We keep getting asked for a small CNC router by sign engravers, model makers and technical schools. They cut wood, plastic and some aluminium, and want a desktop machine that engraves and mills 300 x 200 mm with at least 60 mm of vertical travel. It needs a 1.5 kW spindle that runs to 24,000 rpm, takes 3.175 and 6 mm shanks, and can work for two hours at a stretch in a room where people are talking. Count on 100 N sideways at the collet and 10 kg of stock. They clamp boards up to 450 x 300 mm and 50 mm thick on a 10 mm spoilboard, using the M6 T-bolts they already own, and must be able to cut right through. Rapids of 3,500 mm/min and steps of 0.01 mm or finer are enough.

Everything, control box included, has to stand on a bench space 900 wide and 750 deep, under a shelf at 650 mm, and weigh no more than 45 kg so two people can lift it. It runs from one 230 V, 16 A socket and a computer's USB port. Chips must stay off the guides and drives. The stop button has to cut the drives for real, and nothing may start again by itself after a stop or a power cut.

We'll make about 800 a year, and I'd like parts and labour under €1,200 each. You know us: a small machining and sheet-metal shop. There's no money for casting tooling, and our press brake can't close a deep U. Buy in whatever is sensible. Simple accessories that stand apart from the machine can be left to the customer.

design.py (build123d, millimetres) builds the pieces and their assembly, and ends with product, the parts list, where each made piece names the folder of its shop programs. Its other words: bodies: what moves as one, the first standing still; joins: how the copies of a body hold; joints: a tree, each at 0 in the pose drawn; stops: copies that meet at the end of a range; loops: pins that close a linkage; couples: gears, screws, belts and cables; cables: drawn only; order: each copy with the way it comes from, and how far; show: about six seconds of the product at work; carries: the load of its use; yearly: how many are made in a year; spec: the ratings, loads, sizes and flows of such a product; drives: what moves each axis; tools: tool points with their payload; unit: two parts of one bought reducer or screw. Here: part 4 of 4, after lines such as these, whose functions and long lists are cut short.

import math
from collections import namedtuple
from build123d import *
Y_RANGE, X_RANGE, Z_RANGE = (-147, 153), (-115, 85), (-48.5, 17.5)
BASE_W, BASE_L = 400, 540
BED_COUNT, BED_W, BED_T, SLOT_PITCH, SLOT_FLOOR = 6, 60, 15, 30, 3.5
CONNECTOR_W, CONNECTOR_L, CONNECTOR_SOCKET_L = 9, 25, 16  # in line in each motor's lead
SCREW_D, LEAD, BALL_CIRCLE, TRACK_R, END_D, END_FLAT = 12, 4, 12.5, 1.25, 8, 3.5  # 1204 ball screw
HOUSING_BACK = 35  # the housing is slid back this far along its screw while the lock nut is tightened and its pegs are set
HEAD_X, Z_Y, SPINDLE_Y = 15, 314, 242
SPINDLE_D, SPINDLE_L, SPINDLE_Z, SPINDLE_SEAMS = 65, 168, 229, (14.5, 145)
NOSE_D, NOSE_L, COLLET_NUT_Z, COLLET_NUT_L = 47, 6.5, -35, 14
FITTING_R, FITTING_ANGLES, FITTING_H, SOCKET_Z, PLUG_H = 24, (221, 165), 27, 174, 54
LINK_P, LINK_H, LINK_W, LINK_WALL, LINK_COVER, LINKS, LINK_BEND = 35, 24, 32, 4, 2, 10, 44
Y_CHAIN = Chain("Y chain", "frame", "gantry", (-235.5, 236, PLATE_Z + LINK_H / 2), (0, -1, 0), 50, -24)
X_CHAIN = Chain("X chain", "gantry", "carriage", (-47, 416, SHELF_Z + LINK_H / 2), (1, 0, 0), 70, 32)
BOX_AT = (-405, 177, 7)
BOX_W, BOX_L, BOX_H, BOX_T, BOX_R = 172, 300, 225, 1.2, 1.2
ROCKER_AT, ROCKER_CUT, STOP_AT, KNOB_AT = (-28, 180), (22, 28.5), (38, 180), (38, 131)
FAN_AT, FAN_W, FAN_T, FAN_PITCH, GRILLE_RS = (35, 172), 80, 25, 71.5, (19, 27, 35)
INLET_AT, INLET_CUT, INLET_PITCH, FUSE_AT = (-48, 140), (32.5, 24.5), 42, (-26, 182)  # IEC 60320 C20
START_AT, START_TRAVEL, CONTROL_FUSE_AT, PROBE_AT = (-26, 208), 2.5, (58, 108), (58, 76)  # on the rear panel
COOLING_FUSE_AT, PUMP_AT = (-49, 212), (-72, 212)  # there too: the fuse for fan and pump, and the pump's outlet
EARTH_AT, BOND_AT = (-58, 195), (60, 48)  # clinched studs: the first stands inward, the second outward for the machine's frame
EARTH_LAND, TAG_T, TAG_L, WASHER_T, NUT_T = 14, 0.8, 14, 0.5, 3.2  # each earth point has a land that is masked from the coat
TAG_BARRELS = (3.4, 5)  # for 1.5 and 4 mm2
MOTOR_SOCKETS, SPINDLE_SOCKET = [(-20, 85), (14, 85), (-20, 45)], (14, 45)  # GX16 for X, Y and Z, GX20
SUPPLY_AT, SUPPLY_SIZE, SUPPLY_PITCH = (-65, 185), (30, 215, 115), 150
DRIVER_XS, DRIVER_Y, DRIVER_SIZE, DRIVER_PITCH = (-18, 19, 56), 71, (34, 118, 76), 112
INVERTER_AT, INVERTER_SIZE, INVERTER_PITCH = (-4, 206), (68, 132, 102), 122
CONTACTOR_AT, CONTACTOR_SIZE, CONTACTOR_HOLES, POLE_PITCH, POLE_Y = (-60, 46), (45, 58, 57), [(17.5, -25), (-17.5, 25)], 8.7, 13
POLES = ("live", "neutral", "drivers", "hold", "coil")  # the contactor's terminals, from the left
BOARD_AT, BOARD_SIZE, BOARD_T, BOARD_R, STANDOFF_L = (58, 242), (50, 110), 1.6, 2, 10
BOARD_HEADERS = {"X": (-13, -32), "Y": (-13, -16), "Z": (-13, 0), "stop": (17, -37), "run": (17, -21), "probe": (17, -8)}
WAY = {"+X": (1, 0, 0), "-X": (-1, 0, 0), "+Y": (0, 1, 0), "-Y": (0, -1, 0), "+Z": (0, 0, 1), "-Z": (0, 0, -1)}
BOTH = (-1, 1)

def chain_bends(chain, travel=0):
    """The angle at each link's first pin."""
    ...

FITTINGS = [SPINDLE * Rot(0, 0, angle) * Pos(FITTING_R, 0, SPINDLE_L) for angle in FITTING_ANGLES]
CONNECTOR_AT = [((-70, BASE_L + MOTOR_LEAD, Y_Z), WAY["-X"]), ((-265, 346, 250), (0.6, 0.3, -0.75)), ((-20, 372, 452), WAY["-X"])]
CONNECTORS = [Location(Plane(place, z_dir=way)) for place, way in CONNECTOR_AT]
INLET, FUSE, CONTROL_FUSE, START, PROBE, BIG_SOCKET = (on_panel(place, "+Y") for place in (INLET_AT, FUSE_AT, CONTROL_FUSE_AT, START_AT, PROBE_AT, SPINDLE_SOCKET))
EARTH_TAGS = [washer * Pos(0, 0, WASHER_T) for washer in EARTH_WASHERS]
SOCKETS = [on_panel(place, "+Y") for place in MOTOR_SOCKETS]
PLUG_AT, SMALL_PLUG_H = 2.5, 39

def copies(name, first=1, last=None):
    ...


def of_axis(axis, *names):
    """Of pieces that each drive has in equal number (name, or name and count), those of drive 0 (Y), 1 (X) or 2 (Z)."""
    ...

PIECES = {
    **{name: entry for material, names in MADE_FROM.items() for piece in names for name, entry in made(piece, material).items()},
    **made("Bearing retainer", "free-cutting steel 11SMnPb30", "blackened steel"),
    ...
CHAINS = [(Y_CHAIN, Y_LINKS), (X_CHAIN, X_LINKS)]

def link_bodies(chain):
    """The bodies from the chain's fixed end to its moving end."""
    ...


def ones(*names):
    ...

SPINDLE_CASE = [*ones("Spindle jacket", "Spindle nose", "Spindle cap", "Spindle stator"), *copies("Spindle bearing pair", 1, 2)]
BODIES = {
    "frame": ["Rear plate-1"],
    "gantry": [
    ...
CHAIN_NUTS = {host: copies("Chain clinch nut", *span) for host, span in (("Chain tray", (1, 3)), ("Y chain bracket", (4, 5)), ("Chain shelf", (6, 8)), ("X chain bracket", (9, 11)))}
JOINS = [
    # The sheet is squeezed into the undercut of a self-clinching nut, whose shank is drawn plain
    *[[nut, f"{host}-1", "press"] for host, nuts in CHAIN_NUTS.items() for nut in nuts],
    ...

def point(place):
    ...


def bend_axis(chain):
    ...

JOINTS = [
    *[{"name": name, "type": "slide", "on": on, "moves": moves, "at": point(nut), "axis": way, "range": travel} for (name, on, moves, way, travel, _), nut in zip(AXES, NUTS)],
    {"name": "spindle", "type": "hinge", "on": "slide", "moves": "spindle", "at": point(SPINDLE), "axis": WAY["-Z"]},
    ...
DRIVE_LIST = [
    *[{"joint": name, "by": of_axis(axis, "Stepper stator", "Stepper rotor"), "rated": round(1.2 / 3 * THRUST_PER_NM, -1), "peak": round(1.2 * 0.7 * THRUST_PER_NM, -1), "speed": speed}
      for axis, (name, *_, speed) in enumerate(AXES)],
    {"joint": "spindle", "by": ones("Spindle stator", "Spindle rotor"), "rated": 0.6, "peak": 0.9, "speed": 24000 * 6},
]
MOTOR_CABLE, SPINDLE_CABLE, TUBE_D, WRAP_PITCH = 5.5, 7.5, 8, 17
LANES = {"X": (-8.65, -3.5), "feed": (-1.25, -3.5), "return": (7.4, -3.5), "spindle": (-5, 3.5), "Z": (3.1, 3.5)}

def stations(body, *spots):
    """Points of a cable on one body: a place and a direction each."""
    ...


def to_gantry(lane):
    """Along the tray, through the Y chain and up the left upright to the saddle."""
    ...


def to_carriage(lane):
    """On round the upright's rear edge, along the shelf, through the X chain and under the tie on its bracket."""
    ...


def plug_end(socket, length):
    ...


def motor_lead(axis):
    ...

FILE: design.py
def to_connector(axis):
    place, way = CONNECTOR_AT[axis]
    return point(CONNECTORS[axis] * Pos(0, 0, CONNECTOR_L)), tuple(-v for v in way)


def from_connector(axis):
    return CONNECTOR_AT[axis][0], to_connector(axis)[1]


def beside(spot, left, below):
    """A point of a tube that runs along with the spindle's cable."""
    place, way = spot
    return Vector(place) + Vector(-way[1], way[0]).normalized() * left - Vector(0, 0, below), way


def wrap_turns(body, spots):
    """The spiral wrap along that part of the spindle's cable."""
    line = Spline(*[place for place, _ in spots], tangents=[way for _, way in spots])
    turns = round(line.length / WRAP_PITCH)  # each is a short sleeve
    return [stations(body, *[(line @ u, tuple(round(v, 3) for v in line % u)) for u in ((k + 0.04) / turns, (k + 0.96) / turns)]) for k in range(turns)]


def cable(d, finish, *runs):
    return {"d": d, "finish": finish, "through": [station for run in runs for station in run]}


def wire(d, finish, *spots):
    """A lead inside the control box, in the box's own coordinates."""
    return cable(d, finish, stations("frame", *[([a + b for a, b in zip(BOX_AT, place)], way) for place, way in spots]))


def on_unit(middle, size, x, y):
    """A terminal on top of a unit on the box's floor."""
    return middle[0] + x, middle[1] + y, BOX_T + size[2]


def supply_terminal(k):
    """From the top: L, N, earth, three times minus, three times plus."""
    return SUPPLY_AT[0] + 20 - SUPPLY_SIZE[0] / 2, SUPPLY_AT[1] + 9 - SUPPLY_SIZE[1] / 2, BOX_T + SUPPLY_SIZE[2] / 2 + 9.5 * (4 - k)


def driver_terminal(k, y):
    return on_unit((DRIVER_XS[k], DRIVER_Y), DRIVER_SIZE, 6, y)


def inverter_terminal(x, end):
    return on_unit(INVERTER_AT, INVERTER_SIZE, x, end * 46)[:2] + (BOX_T + INVERTER_SIZE[2] - 4,)


def contactor_terminal(pole, end):
    """The supply comes to the front row (-1) and leaves from the rear one."""
    return on_unit(CONTACTOR_AT, CONTACTOR_SIZE, POLE_PITCH * (POLES.index(pole) - 2), end * POLE_Y)


def tag_tail(k):
    """The end of that earth tag, and the way that its lead leaves."""
    return point(EARTH_TAGS[k] * Pos(0, -TAG_L, TAG_BARRELS[k > 2] / 2)), tuple(round(v, 3) for v in 0.3 * EARTH_TAGS[k].z_axis.direction - EARTH_TAGS[k].y_axis.direction)


def earth_wire(k, *spots):
    return cable(2.8, EARTH_GREEN, stations("frame", tag_tail(k)), wire(2.8, EARTH_GREEN, *spots)["through"])


def header(name):
    return BOARD_AT[0] + BOARD_HEADERS[name][0], BOARD_AT[1] + BOARD_HEADERS[name][1], STANDOFF_L + BOARD_T


def front_tab(place, x, z, depth):
    return place[0] + x, depth, place[1] + z


def rear_tab(place, x, z, depth):
    return place[0] + x, BOX_L - depth, place[1] + z


ARCH = [((-138, 402, 459), (-1, -0.45, 0.7)), ((-190, 358, 510), (-0.1, -0.8, 0.65)), ((-146, 306, 536), (1, -0.6, 0)), ((-84, 275, 521), (1, -0.45, -0.4)), ((-21, 252, 488), (1, -0.3, -0.65))]
WRAP = wrap_turns("carriage", ARCH[:2]) + wrap_turns("slide", ARCH[2:])
BOOT = [((-5, 247, 476.5), (1, -0.3, -0.85)), ((HEAD_X, SPINDLE_Y, SPINDLE_Z + SOCKET_Z + PLUG_H), (0.5, -0.1, -1))]  # heat-shrink sleeve, under the plug's clamp
BROWN, BLUE, EARTH_GREEN, RED, BLACK, GREY = (f"{colour} plastic" for colour in ("brown", "blue", "green", "red", "black", "grey"))
CABLES = [
    cable(MOTOR_CABLE, "black rubber", stations("frame", plug_end(SOCKETS[1], SMALL_PLUG_H), ((-330, 585, 88), "+X"), ((-150, 587, 50), "+X"), to_connector(0))),
    cable(MOTOR_CABLE, "black rubber", stations("frame", plug_end(SOCKETS[0], SMALL_PLUG_H), ((-335, 622, 24), "+X")), to_gantry("X"), stations("gantry", to_connector(1))),
    cable(MOTOR_CABLE, "black rubber", stations("frame", plug_end(SOCKETS[2], SMALL_PLUG_H), ((-330, 640, 42), "+X")), to_carriage("Z"),
          stations("carriage", ((-94, 392, 441), (0, -1, 0.3)), ((-72, 372, 452), (1, 0, 0.1)), to_connector(2))),
    cable(4, "black rubber", stations("frame", from_connector(0), motor_lead(0))),
    cable(4, "black rubber", stations("gantry", from_connector(1), ((-272, 349, 266), (0, 0.45, 1)), motor_lead(1))),
    cable(4, "black rubber", stations("carriage", from_connector(2), ((22, 366, 478), (0.1, 0, 1)), motor_lead(2))),
    cable(SPINDLE_CABLE, "black rubber", stations("frame", plug_end(BIG_SOCKET, PLUG_H), ((-312, 606, 44), "+X")), to_carriage("spindle"), *WRAP, stations("slide", *BOOT)),
    *[cable(SPINDLE_CABLE + 2, "#cfdcec plastic", turn) for turn in (*WRAP, stations("carriage", ARCH[1]) + stations("slide", ARCH[2]))],
    cable(SPINDLE_CABLE + 3, "black rubber", stations("slide", *BOOT)),
    *[cable(TUBE_D, "#f0f0ec plastic", stations("frame", ((Y_CHAIN.start[0] + LANES[lane][0], BASE_L + 110, TUBE_D / 2), "-Y")), to_carriage(lane),
            stations("carriage", *[beside(spot, left, 9) for spot in ARCH[:2]]),
            stations("slide", beside(ARCH[2], 1.8 * left, below), ((-38, fitting.position.Y + 14 + left / 2, 493 - below), (0.8, -0.35, -0.7)), (point(fitting * Pos(0, 0, FITTING_H)), "-Z")))
      for lane, fitting, left, below in (("feed", FITTINGS[0], -5, 7), ("return", FITTINGS[1], 6, -1))],
    # Mains
    wire(2.8, BROWN, (rear_tab(INLET_AT, -6.5, -4, 32), "-Y"), (rear_tab(INLET_AT, 8, 18, 64), (0.6, 0, 1)), (rear_tab(FUSE_AT, 0, -3, 39), "+Y")),
    *[lead for s, colour, k in ((-1, BROWN, 0), (1, BLUE, 1)) for lead in (
        wire(2.8, colour, ((rear_tab(FUSE_AT, 0, 3, 39), rear_tab(INLET_AT, 6.5, -4, 32))[k], "-Y"), (front_tab(ROCKER_AT, 5.5 * s, 5, 26), "-Y")),
        wire(2.8, colour, (front_tab(ROCKER_AT, 5.5 * s, -5, 26), "+Y"), ((-55 + 6 * s, 44, 140), (-0.5, 0, -1)), (contactor_terminal(POLES[k], -1), "-Z")),
        wire(2.8, colour, (contactor_terminal(POLES[k], -1), (0, 0.3, 1)), ((-70 + 4 * s, 54, 104 - 9 * k), (0.4, 1, 0.2)), ((-48, 74, 99 - 9 * k), "+Y"), (supply_terminal(k), "-X")),
        wire(2.8, colour, (contactor_terminal(POLES[k], 1), "+Z"), ((-72 + 5 * s, 88, 136), (0.3, 1, 0.2)), (inverter_terminal(-24 + 4 * s, -1), "-Z")))],
    # Earth
    earth_wire(0, (rear_tab(EARTH_AT, 0, -36, 46), (0, -0.3, -1)), (rear_tab(INLET_AT, 0, 4, 32), "+Y")),
    earth_wire(1, ((-42, 215, 165), "-Y"), (inverter_terminal(-12, -1), "-Z")),
    earth_wire(2, ((-64, 200, 128), "-Y"), ((-44, 110, 114), (0.2, -0.8, -0.8)), (supply_terminal(2), "-X")),
    wire(2.2, EARTH_GREEN, (supply_terminal(2), (1, -0.5, 0.2)), ((-52, 82, 73), "-Z"), (supply_terminal(3), (-1, 0.5, 0.2))),
    cable(4, EARTH_GREEN, stations("frame", tag_tail(3), ((-250, 556, 66), "+X"), (tag_tail(4)[0], tuple(-v for v in tag_tail(4)[1])))),
    # Fan and stop circuit
    wire(2.2, RED, (supply_terminal(7), "+X"), ((-44, 110, 32), "+Y"), ((-44, 222, 96), (0, 0.6, 1)), ((-10, 238, 116), "+X"), (rear_tab(CONTROL_FUSE_AT, 0, -3, 39), "+Y")),
    wire(2.2, RED, (driver_terminal(0, 16), "+Z"), ((-13, 83, 104), "+Z"), ((-44, 118, 168), (-0.3, 0.6, 0.8)), (rear_tab(COOLING_FUSE_AT, 0, -3, 39), "+Y")),
    wire(2, RED, (rear_tab(COOLING_FUSE_AT, 0, 3, 39), "-Y"), ((-60, 252, 216), "-X"), (rear_tab(PUMP_AT, 2, 0, BOX_T + 12), "+Y")),
    wire(2, BLACK, (driver_terminal(0, 22), "+Z"), ((-13, 89.5, 104), "+Z"), ((-52, 124, 164), (-0.3, 0.6, 0.8)), (rear_tab(PUMP_AT, -2, 0, BOX_T + 12), "+Y")),
    wire(1.5, RED, (rear_tab(COOLING_FUSE_AT, 0, 3, 39), "-Y"), ((-28, 240, 217), "+X"), ((-12, 260, 138), "-Z"), ((10, 272, 121), "+X"), (rear_tab(FAN_AT, -2, -FAN_W / 2, 14), "+Z")),
    wire(1.5, BLACK, (rear_tab(FAN_AT, 2, -FAN_W / 2, 14), "-Z"), ((22, 236, 114), (-0.4, -1, 0)), ((-36, 132, 96), (-0.2, -1, -0.7)), (supply_terminal(5), "-X")),
    wire(2, RED, (rear_tab(CONTROL_FUSE_AT, 0, 3, 39), "-Y"), ((56, 150, 170), (-0.1, -1, 0.3)), (front_tab(STOP_AT, 3, 3.5, 34), "-Y")),
    wire(2, RED, (front_tab(STOP_AT, 3, -3.5, 34), (0.5, 1, 0)), (front_tab(STOP_AT, 0, -5, 44), "-X"), (front_tab(STOP_AT, -3, -3.5, 34), (0.5, -1, 0))),
    wire(2, RED, (front_tab(STOP_AT, -3, 3.5, 34), "+Y"), ((-10, 50, 150), (-1, -0.2, -0.9)), (contactor_terminal("hold", -1), "-Z")),
    *[wire(2, RED, (contactor_terminal("hold", end), "+Z"), ((-16 + 2 * end, 76, 156), (0.2, 0.7, 1)), ((-14 + 2 * end, 170, 208), "+Y"), (rear_tab(START_AT, 4 * end, 0, 33), "+Y")) for end in BOTH],
    wire(2, RED, (contactor_terminal("hold", 1), (-0.2, 0.2, 1)), ((-47, 62, 68), "+X"), (contactor_terminal("coil", 1), (-0.2, -0.2, -1))),
    wire(2, BLACK, (contactor_terminal("coil", -1), "+Z"), ((-36, 56, 76), "+Y"), (supply_terminal(3), (-1, 0.3, 0))),
    *[wire(2, colour, (contactor_terminal("coil", end), "+Z"), ((10, 66 + 3 * end, 140 + 2 * end), (1, 0.5, 0)), ((76 + 2 * end, 170, 104 + 3 * end), (0, 0.6, -0.8)), ((header("stop")[0], header("stop")[1] + 1.25 * end, header("stop")[2]), "-Z"))
      for end, colour in zip(BOTH, (BLACK, RED))],
    # Drivers: plus and minus, the motor's socket, and the signals
    wire(2.8, RED, (supply_terminal(8), "+X"), ((-41, 80, 50), "+Z"), ((-48, 46, 80), (-0.6, -1, 0)), (contactor_terminal("drivers", -1), "-Z")),
    *[lead for k, name in enumerate("XYZ") for lead in (
        wire(2.2, RED, (contactor_terminal("drivers", 1), "+Z"), ((DRIVER_XS[k] / 2 - 27, 78 - 5 * k, 96 + 3 * k), (1, 0.4, 0)), (driver_terminal(k, 16), "-Z")),
        wire(2.2, BLACK, (supply_terminal(3 + k), "+X"), ((-45 + 2 * k, 92 + 4 * k, 80), "+Z"), ((DRIVER_XS[k] - 10, 94 + 3 * k, 94 + 4 * k), "+X"), (driver_terminal(k, 22), "-Z")),
        wire(5, BLACK, (driver_terminal(k, 36), "+Z"), ((DRIVER_XS[k] / 2, 190, 138 + 6 * k), "+Y"), ((MOTOR_SOCKETS[k][0] - 8 * (k == 2), 254, 128), (0, 0.85, -0.5)),
             ((MOTOR_SOCKETS[k][0] - 8 * (k == 2), 268, MOTOR_SOCKETS[k][1] + 19), "-Z"), (rear_tab(MOTOR_SOCKETS[k], 0, 0, BOX_T + 12), "+Y")),
        wire(3, GREY, (header(name), "+Z"), ((48, 150, 108 + 4 * k), "-Y"), (driver_terminal(k, -28), "-Z")))],
    # Inverter and touch plate
    wire(3, GREY, (front_tab(KNOB_AT, 0, -15, BOX_T + 3.6), "+Y"), ((30, 110, 125), "+Y"), (inverter_terminal(22, -1), "-Z")),
    wire(3, GREY, (header("run"), "+Z"), ((45, 195, 125), (-0.7, -0.7, 0)), (inverter_terminal(12, -1), "-Z")),
    wire(5, BLACK, (inverter_terminal(-8, 1), "+Z"), ((4, 254, 117), (1, 0.3, 0)), ((24, 269, 68), (-0.2, 0, -1)), (rear_tab(SPINDLE_SOCKET, 0, 0, BOX_T + 12), "+Y")),
    wire(3, GREY, (header("probe"), "+Z"), (rear_tab(PROBE_AT, 0, 0, BOX_T + 12), "+Y")),
]


def put(side, travel, *names):
    """A step of the order: copies, or lists of them, come from that side."""
    return {"put": [copy for name in names for copy in ([name] if isinstance(name, str) else name)], "from": WAY[side], "travel": travel}


def put_round(path, *names):
    """A step whose way in has corners; the path runs from the place outward."""
    return {"put": put("+Z", 0, *names)["put"], "path": path}


def first(*names):
    return {"put": list(names)}


def group(name, *steps):
    return {"group": name, "steps": list(steps)}


def bushed(bushes, clips, sides):
    """Bushes and circlips go into their bores from both ends; the lists alternate between the ends."""
    return [put(sides[0], 55, bushes[::2]), put(sides[1], 55, bushes[1::2]), put(sides[1], 20, clips[::2]), put(sides[0], 20, clips[1::2])]


def thrust_end(axis, side, travel):
    """The bearing pair and its lock nut go on over the screw's drive end.

    The nut is tightened and its pegs are set from the side, so on Y and X the housing is slid back meanwhile, and then drawn over the pair.
    """
    rings = [[f"Thrust bearing {ring}-{2 * axis + k}" for ring in ("inner", "outer")] for k in (2, 1)]
    housing = {"aside": {f"Thrust housing-{axis + 1}": [-HOUSING_BACK * v for v in WAY[side]]}} if axis < 2 else {}
    return [{**put(side, travel, piece), **housing} for piece in (*rings, of_axis(axis, "Lock nut"))]


def motor_on(axis, side, window):
    """The coupling is tightened on the motor first, and on the screw through the window."""
    name, screws = f"{'YXZ'[axis]} motor", of_axis(axis, ("Coupling screw", 2))
    toward = {"+": "-", "-": "+"}[side[0]] + side[1]
    return [group(name, first(*of_axis(axis, "Stepper stator", "Stepper rotor")), put(toward, 20, of_axis(axis, ("Coupling hub", 2), "Coupling spider")), put(window, 20, screws[0])),
            put(side, 40, f"@{name}"), put(side, 70, of_axis(axis, ("Motor screw", 4))), put(window, 38, screws[1])]


def wheel_on(axis, side, flat):
    return [put(side, 20, of_axis(axis, "Floating bearing inner", "Floating bearing outer")), put(side, 15, of_axis(axis, "Handwheel")),
            put(side, 15, of_axis(axis, "Handwheel screw")), put(flat, 12, of_axis(axis, "Handwheel set screw"))]


def chain_on(n):
    """The fixed end is screwed down, the chain is laid in, and the moving end is screwed to its bracket."""
    # The chain comes snapped together and takes its cables before their plugs are fitted; it is listed link by link
    links = [*copies("Chain link", n * LINKS + 1, n * LINKS + LINKS), f"Chain moving end-{n + 1}"]
    return [put("+Z", 30, f"Chain fixed end-{n + 1}"), put("+Z", 30, copies("Chain screw", 4 * n + 1, 4 * n + 2)),
            *[{"put": [link], "in_place": "opened"} for link in links], put("+Z", 30, copies("Chain screw", 4 * n + 3, 4 * n + 4))]


def with_nuts(name, host):
    return group(name, first(f"{host}-1"), put("-Z", 5, CHAIN_NUTS[host]))


# All screws on the gantry and the head, and all set screws, go in with medium thread locker
ORDER = [
    first("Rear plate-1"),
    put("-Y", 10, copies("Y shaft", 1, 2)), put("+Y", 30, copies("Y shaft screw", 1, 2)), put("-Y", 12, "Y buffer-2"),
    *[step for k in (1, 2) for step in (
        group(f"bush block {k}", first(f"Bush block-{k}"), *bushed(copies("Y bush", 2 * k - 1, 2 * k), copies("Y circlip", 2 * k - 1, 2 * k), ("-Y", "+Y")), put("+Z", 10, copies("Block dowel", 2 * k - 1, k + 1))),
        put("-Y", 360, f"@bush block {k}"))],
    group("Y screw", first("Y ball screw-1", "Y ball nut-1"), put("+Y", 280, "Nut block-1"), put("-Y", 25, copies("Ball nut screw", 1, 4)),
          put("+Y", 45, "Thrust housing-1"), *thrust_end(0, "+Y", 50), put("+Y", 35, "Bearing retainer-1")),
    put("-Y", 15, "@Y screw"), put("-Y", 60, copies("Housing screw", 1, 4)),
    put("-Y", 30, "Front plate-1"), put("-Y", 30, copies("Y shaft screw", 3, 4)), put("+Y", 12, "Buffer post-1"), put("+Y", 12, "Y buffer-1"),
    *wheel_on(0, "-Y", "-Z"), *motor_on(0, "+Y", "-Z"),
    put("+Z", 30, "Crossmember-1"), put("+Z", 30, copies("Block screw", 1, 12)),
    group("slide", first("Z slide-1"), put("-Z", 35, copies("Z bush", 1, 4)[::2]), put("+Z", 35, copies("Z bush", 1, 4)[1::2]), put("+Y", 12, copies("Z bush screw", 1, 4)),
          put("+Z", 125, "Z ball screw-1", "Z ball nut-1"), put("+Z", 25, copies("Ball nut screw", 9, 12)), put("-Z", 15, of_axis(2, "Floating bearing inner", "Floating bearing outer"))),
    with_nuts("X bracket", "X chain bracket"), with_nuts("Y bracket", "Y chain bracket"), with_nuts("shelf", "Chain shelf"), with_nuts("tray", "Chain tray"),
    group("gantry",
          first("X carriage-1"), *bushed(copies("X bush", 1, 4), copies("X circlip", 1, 4), ("-X", "+X")),
          put("+Z", 10, copies("Z plate dowel", 1, 2)), put("-Z", 10, copies("Z plate dowel", 3, 4)),
          put("+X", 270, "X ball screw-1", "X ball nut-1"), put("+X", 25, copies("Ball nut screw", 5, 8)),
          put("-X", 45, "Thrust housing-2"), *thrust_end(1, "-X", 50), put("-X", 35, "Bearing retainer-2"),
          put("-Z", 15, "Z bottom plate-1"), put("-Z", 25, copies("Z plate screw", 5, 8)),
          put("+Z", 10, copies("Z shaft", 1, 2)), put("-Z", 25, copies("Z shaft screw", 1, 2)),
          put("+Z", 160, copies("Z pad", 1, 2)), put("+Z", 170, "@slide"), put("+Z", 25, copies("Z buffer", 1, 2)),
          put("+Z", 55, "Z top plate-1"), put("+Z", 25, copies("Z plate screw", 1, 4)),
          *thrust_end(2, "+Z", 40), put("+Z", 30, "Z motor mount-1"), put("+Z", 60, copies("Mount screw", 1, 4)), put("+Z", 45, "Bearing retainer-3"), *motor_on(2, "+Z", "-X"),
          put("+X", 280, copies("X shaft", 1, 2)), put("-X", 65, copies("X stop collar", 1, 4)[::2]), put("+X", 65, copies("X stop collar", 1, 4)[1::2]), put("-Y", 25, copies("Collar screw", 1, 4)),
          put("-X", 15, "Left upright-1"), put("-X", 30, copies("X shaft screw", 1, 2)), put("+X", 60, copies("Housing screw", 5, 8)),
          put("-Y", 30, copies("Cover block", 1, 2)), put("-X", 25, copies("Cover block screw", 1, 2)), put("+X", 250, "X cover-1"),
          group("right upright", first("Right upright-1"), put("-X", 15, copies("Cover block", 3, 4)), put("+X", 25, copies("Cover block screw", 3, 4))),
          put("+X", 30, "@right upright"), put("+X", 30, copies("X shaft screw", 3, 4)), *wheel_on(1, "+X", "+Y"), *motor_on(1, "-X", "+Y"),
          put("-Z", 175, "Z front cover-1"), put("-Y", 10, copies("Z cover screw", 5, 6)), put("-Z", 10, copies("Upright dowel", 1, 3))),
    put("+Z", 60, "@gantry"), put("-Z", 30, copies("Upright screw", 1, 6)),
    put("+X", 50, "Side rail-1"), put("+X", 15, copies("Rail screw", 1, 2)), put("-Z", 45, "@tray"), put("-Z", 20, copies("Foot", 1, 4)),
    put("-Y", 15, copies("X cover screw", 1, 4)),
    put("+Y", 20, "Back beam-1"), put("+Y", 15, copies("Beam screw", 1, 4)), put("+Y", 20, "@shelf"), put("+Y", 20, copies("Shelf screw", 1, 4)),
    put("+Y", 60, "Top cover-1"), put("+Z", 12, copies("Top cover screw", 1, 4)),
    put("+Y", 20, "@X bracket"), put("+Y", 15, copies("Bracket screw", 4, 5)),
    put("-X", 20, "@Y bracket", "Cable saddle-1"), put("-X", 40, copies("Bracket screw", 1, 3)),
    put("-X", 20, "Z side cover-1"), put("+X", 20, "Z side cover-2"), put("-X", 10, copies("Z cover screw", 1, 2)), put("+X", 10, copies("Z cover screw", 3, 4)),
    *[put("-Y", BASE_L, section) for section in copies("Bed section", 1, BED_COUNT)], put("-Y", BASE_L, copies("Bed strip", 1, 2)),
    put("+Z", 30, copies("Bed screw", 1, 4 * BED_COUNT), copies("Strip screw", 1, 4)),
    group("spindle", first(*SPINDLE_CASE, "Spindle rotor-1"), put("-Z", 20, "Collet-1"), put("-Z", 15, "Collet nut-1"), put("+Z", 10, copies("Water fitting", 1, 2))),
    put("-Y", 60, "@spindle"), put("-Y", 50, "Clamp cap-1"), put("-Y", 40, copies("Clamp screw", 1, 4)), put("+Z", 15, "Spindle plug-1"),
    put("+Z", 30, copies("Cable tie", 1, 3)), put("+Z", 30, copies("Tie screw", 1, 3)), *chain_on(0), *chain_on(1),
    *[put(side, 20, of_axis(axis, "Motor lead socket", "Motor lead plug")) for axis, side in enumerate(("+Y", "-X", "+Z"))],
    group("box",
          first("Box chassis-1"), put("-Z", 15, copies("Floor clinch nut", 1, 10), copies("Board standoff", 1, 4)),
          put("-X", 5, copies("Panel clinch nut", 1, 4), "Panel clinch nut-14"), put("+X", 5, copies("Panel clinch nut", 5, 10), "Panel clinch nut-13"), put("-Y", 5, copies("Panel clinch nut", 11, 12)),
          put("+Y", 20, "Earth stud-1"), put("-Y", 15, "Frame earth stud-1"), put("-Z", 10, copies("Box foot", 1, 4)),
          put_round([[0, -8, 0], [0, 0, 30]], "Motion board-1"), put("+Z", 10, copies("Board screw", 1, 4)),
          put_round([[0, -12, 0], [0, 0, BOX_H]], "Power supply-1"), put("+Z", 120, "Inverter-1", "Contactor-1", copies("Stepper driver", 1, 3)), put("-Z", 10, copies("Supply screw", 1, 2)), put("+Z", 15, copies("Unit screw", 1, 10)),
          put_round([[0, -18, 0], [0, 0, BOX_H]], copies("Motor socket", 1, 3), *ones("Spindle socket", "Probe socket", "Pump socket")), put("+Y", 18, copies("Motor socket nut", 1, 4), *ones("Spindle socket nut", "Probe socket nut")),
          put("+Y", 42, ones("Mains inlet", "Fuse holder", "Control fuse holder", "Cooling fuse holder")), put("+Y", 12, copies("Inlet screw", 1, 2)), put("-Y", 42, copies("Fuse holder nut", 1, 3)),
          put("+Y", 40, ones("Start button body", "Start button")), put("-Y", 40, "Start button nut-1"),
          *[put("-Y", 20, f"{name}-{k}") for k in (1, 2, 3) for name in ("Earth washer", "Earth tag", "Earth nut")],
          put("-Y", 20, "Fan-1"), put("+Y", 40, copies("Fan screw", 1, 4)), put("-Y", 10, copies("Fan nut", 1, 4)),
          put("-Y", 30, "Mains switch housing-1", "Mains switch rocker-1"), put("-Y", 40, "Stop button body-1", "Stop button head-1"), put("+Y", 40, "Stop button nut-1"),
          put_round([[0, 40, 0], [BOX_W, 0, 0]], "Speed potentiometer-1", "Potentiometer shaft-1"), put("-Y", 20, "Potentiometer nut-1"), put("-Y", 20, "Speed knob-1"), put("-Z", 12, "Knob set screw-1"),
          put("-X", 20, "Box side-1"), put("+Z", 230, "Box lid-1"), put("+X", 10, copies("Lid screw", 1, 5)), put("-X", 10, copies("Lid washer", 1, 7)), put("-X", 10, copies("Lid screw", 6, 12))),
    put("-X", 60, "@box"), put("+Y", 20, copies("Motor plug", 1, 3), "Spindle plug-2"),
    *[put("+Y", 12, piece) for piece in ("Earth washer-4", "Frame earth tag-1", "Earth nut-4", "Earth washer-5", "Frame earth tag-2", "Earth screw-1")],
]


def show():
    radius, steps, feed, depth, spin = 65, 60, 66, -46, 720
    drawn = {chain.name: chain_bends(chain) for chain, _ in CHAINS}
    moves = [{"move": {"Z": depth, "spindle": spin}, "seconds": 1.5, "steady": True}]
    for k in range(1, steps + 1):
        turn = 2 * math.pi * k / steps
        x, y = round(radius * math.sin(turn), 2), round(radius * (math.cos(turn) - 1), 2)
        bends = {f"{chain.name} {n + 1}": round(bend - drawn[chain.name][n], 3) for chain, travel in ((Y_CHAIN, y), (X_CHAIN, x)) for n, bend in enumerate(chain_bends(chain, travel))}
        moves.append({"move": {"X": x, "Y": y, "spindle": spin + 60 * k, **bends}, "seconds": round(2 * math.pi * radius / steps / feed, 3), "steady": True})
    return moves + [{"move": {"Z": 0, "spindle": 2 * spin + 60 * steps}, "seconds": 1.5, "steady": True}]


product = {
    "name": "Desktop CNC router 300 x 200, 1.5 kW",
    "yearly": 800,
    "pieces": PIECES,
    "bodies": BODIES,
    "joins": JOINS,
    "joints": JOINTS,
    "stops": [{"joint": name, "at": travel[k], "between": [block, buffers[k]]} for name, travel, block, buffers in (
        ("Y", Y_RANGE, "Crossmember-1", copies("Y buffer", 1, 2)), ("X", X_RANGE, "X carriage-1", copies("X stop collar", 1, 2)), ("Z", Z_RANGE, "Z slide-1", ones("Z pad", "Z buffer"))) for k in (0, 1)],
    "loops": [{"between": link_bodies(chain)[-2:], "at": point(places[-1]), "axis": bend_axis(chain)} for chain, places in CHAINS],
    "couples": [{"follows": f"{name} screw", "drive": name, "ratio": -360 / LEAD, "between": ones(f"{name} ball screw", f"{name} ball nut"), "unit": True} for name in "YXZ"],
    "drives": DRIVE_LIST,
    "tools": [{"on": "Collet nut-1", "at": [HEAD_X, SPINDLE_Y, SPINDLE_Z + COLLET_NUT_Z], "payload_kg": 0.1}],  # a cutter
    "carries": [{"on": copies("Bed section", 2, 5), "newtons": 100}],
    "cables": CABLES,
    "order": ORDER,
    "show": show(),
    "spec": {
        "grams": 36000,
        "volts": 230, "watts": 1900,
        "loads": [{"on": "Collet nut-1", "newtons": 100, "way": WAY["+X"]}, {"on": "Collet nut-1", "newtons": 100, "way": WAY["+Y"]}],
    },
}
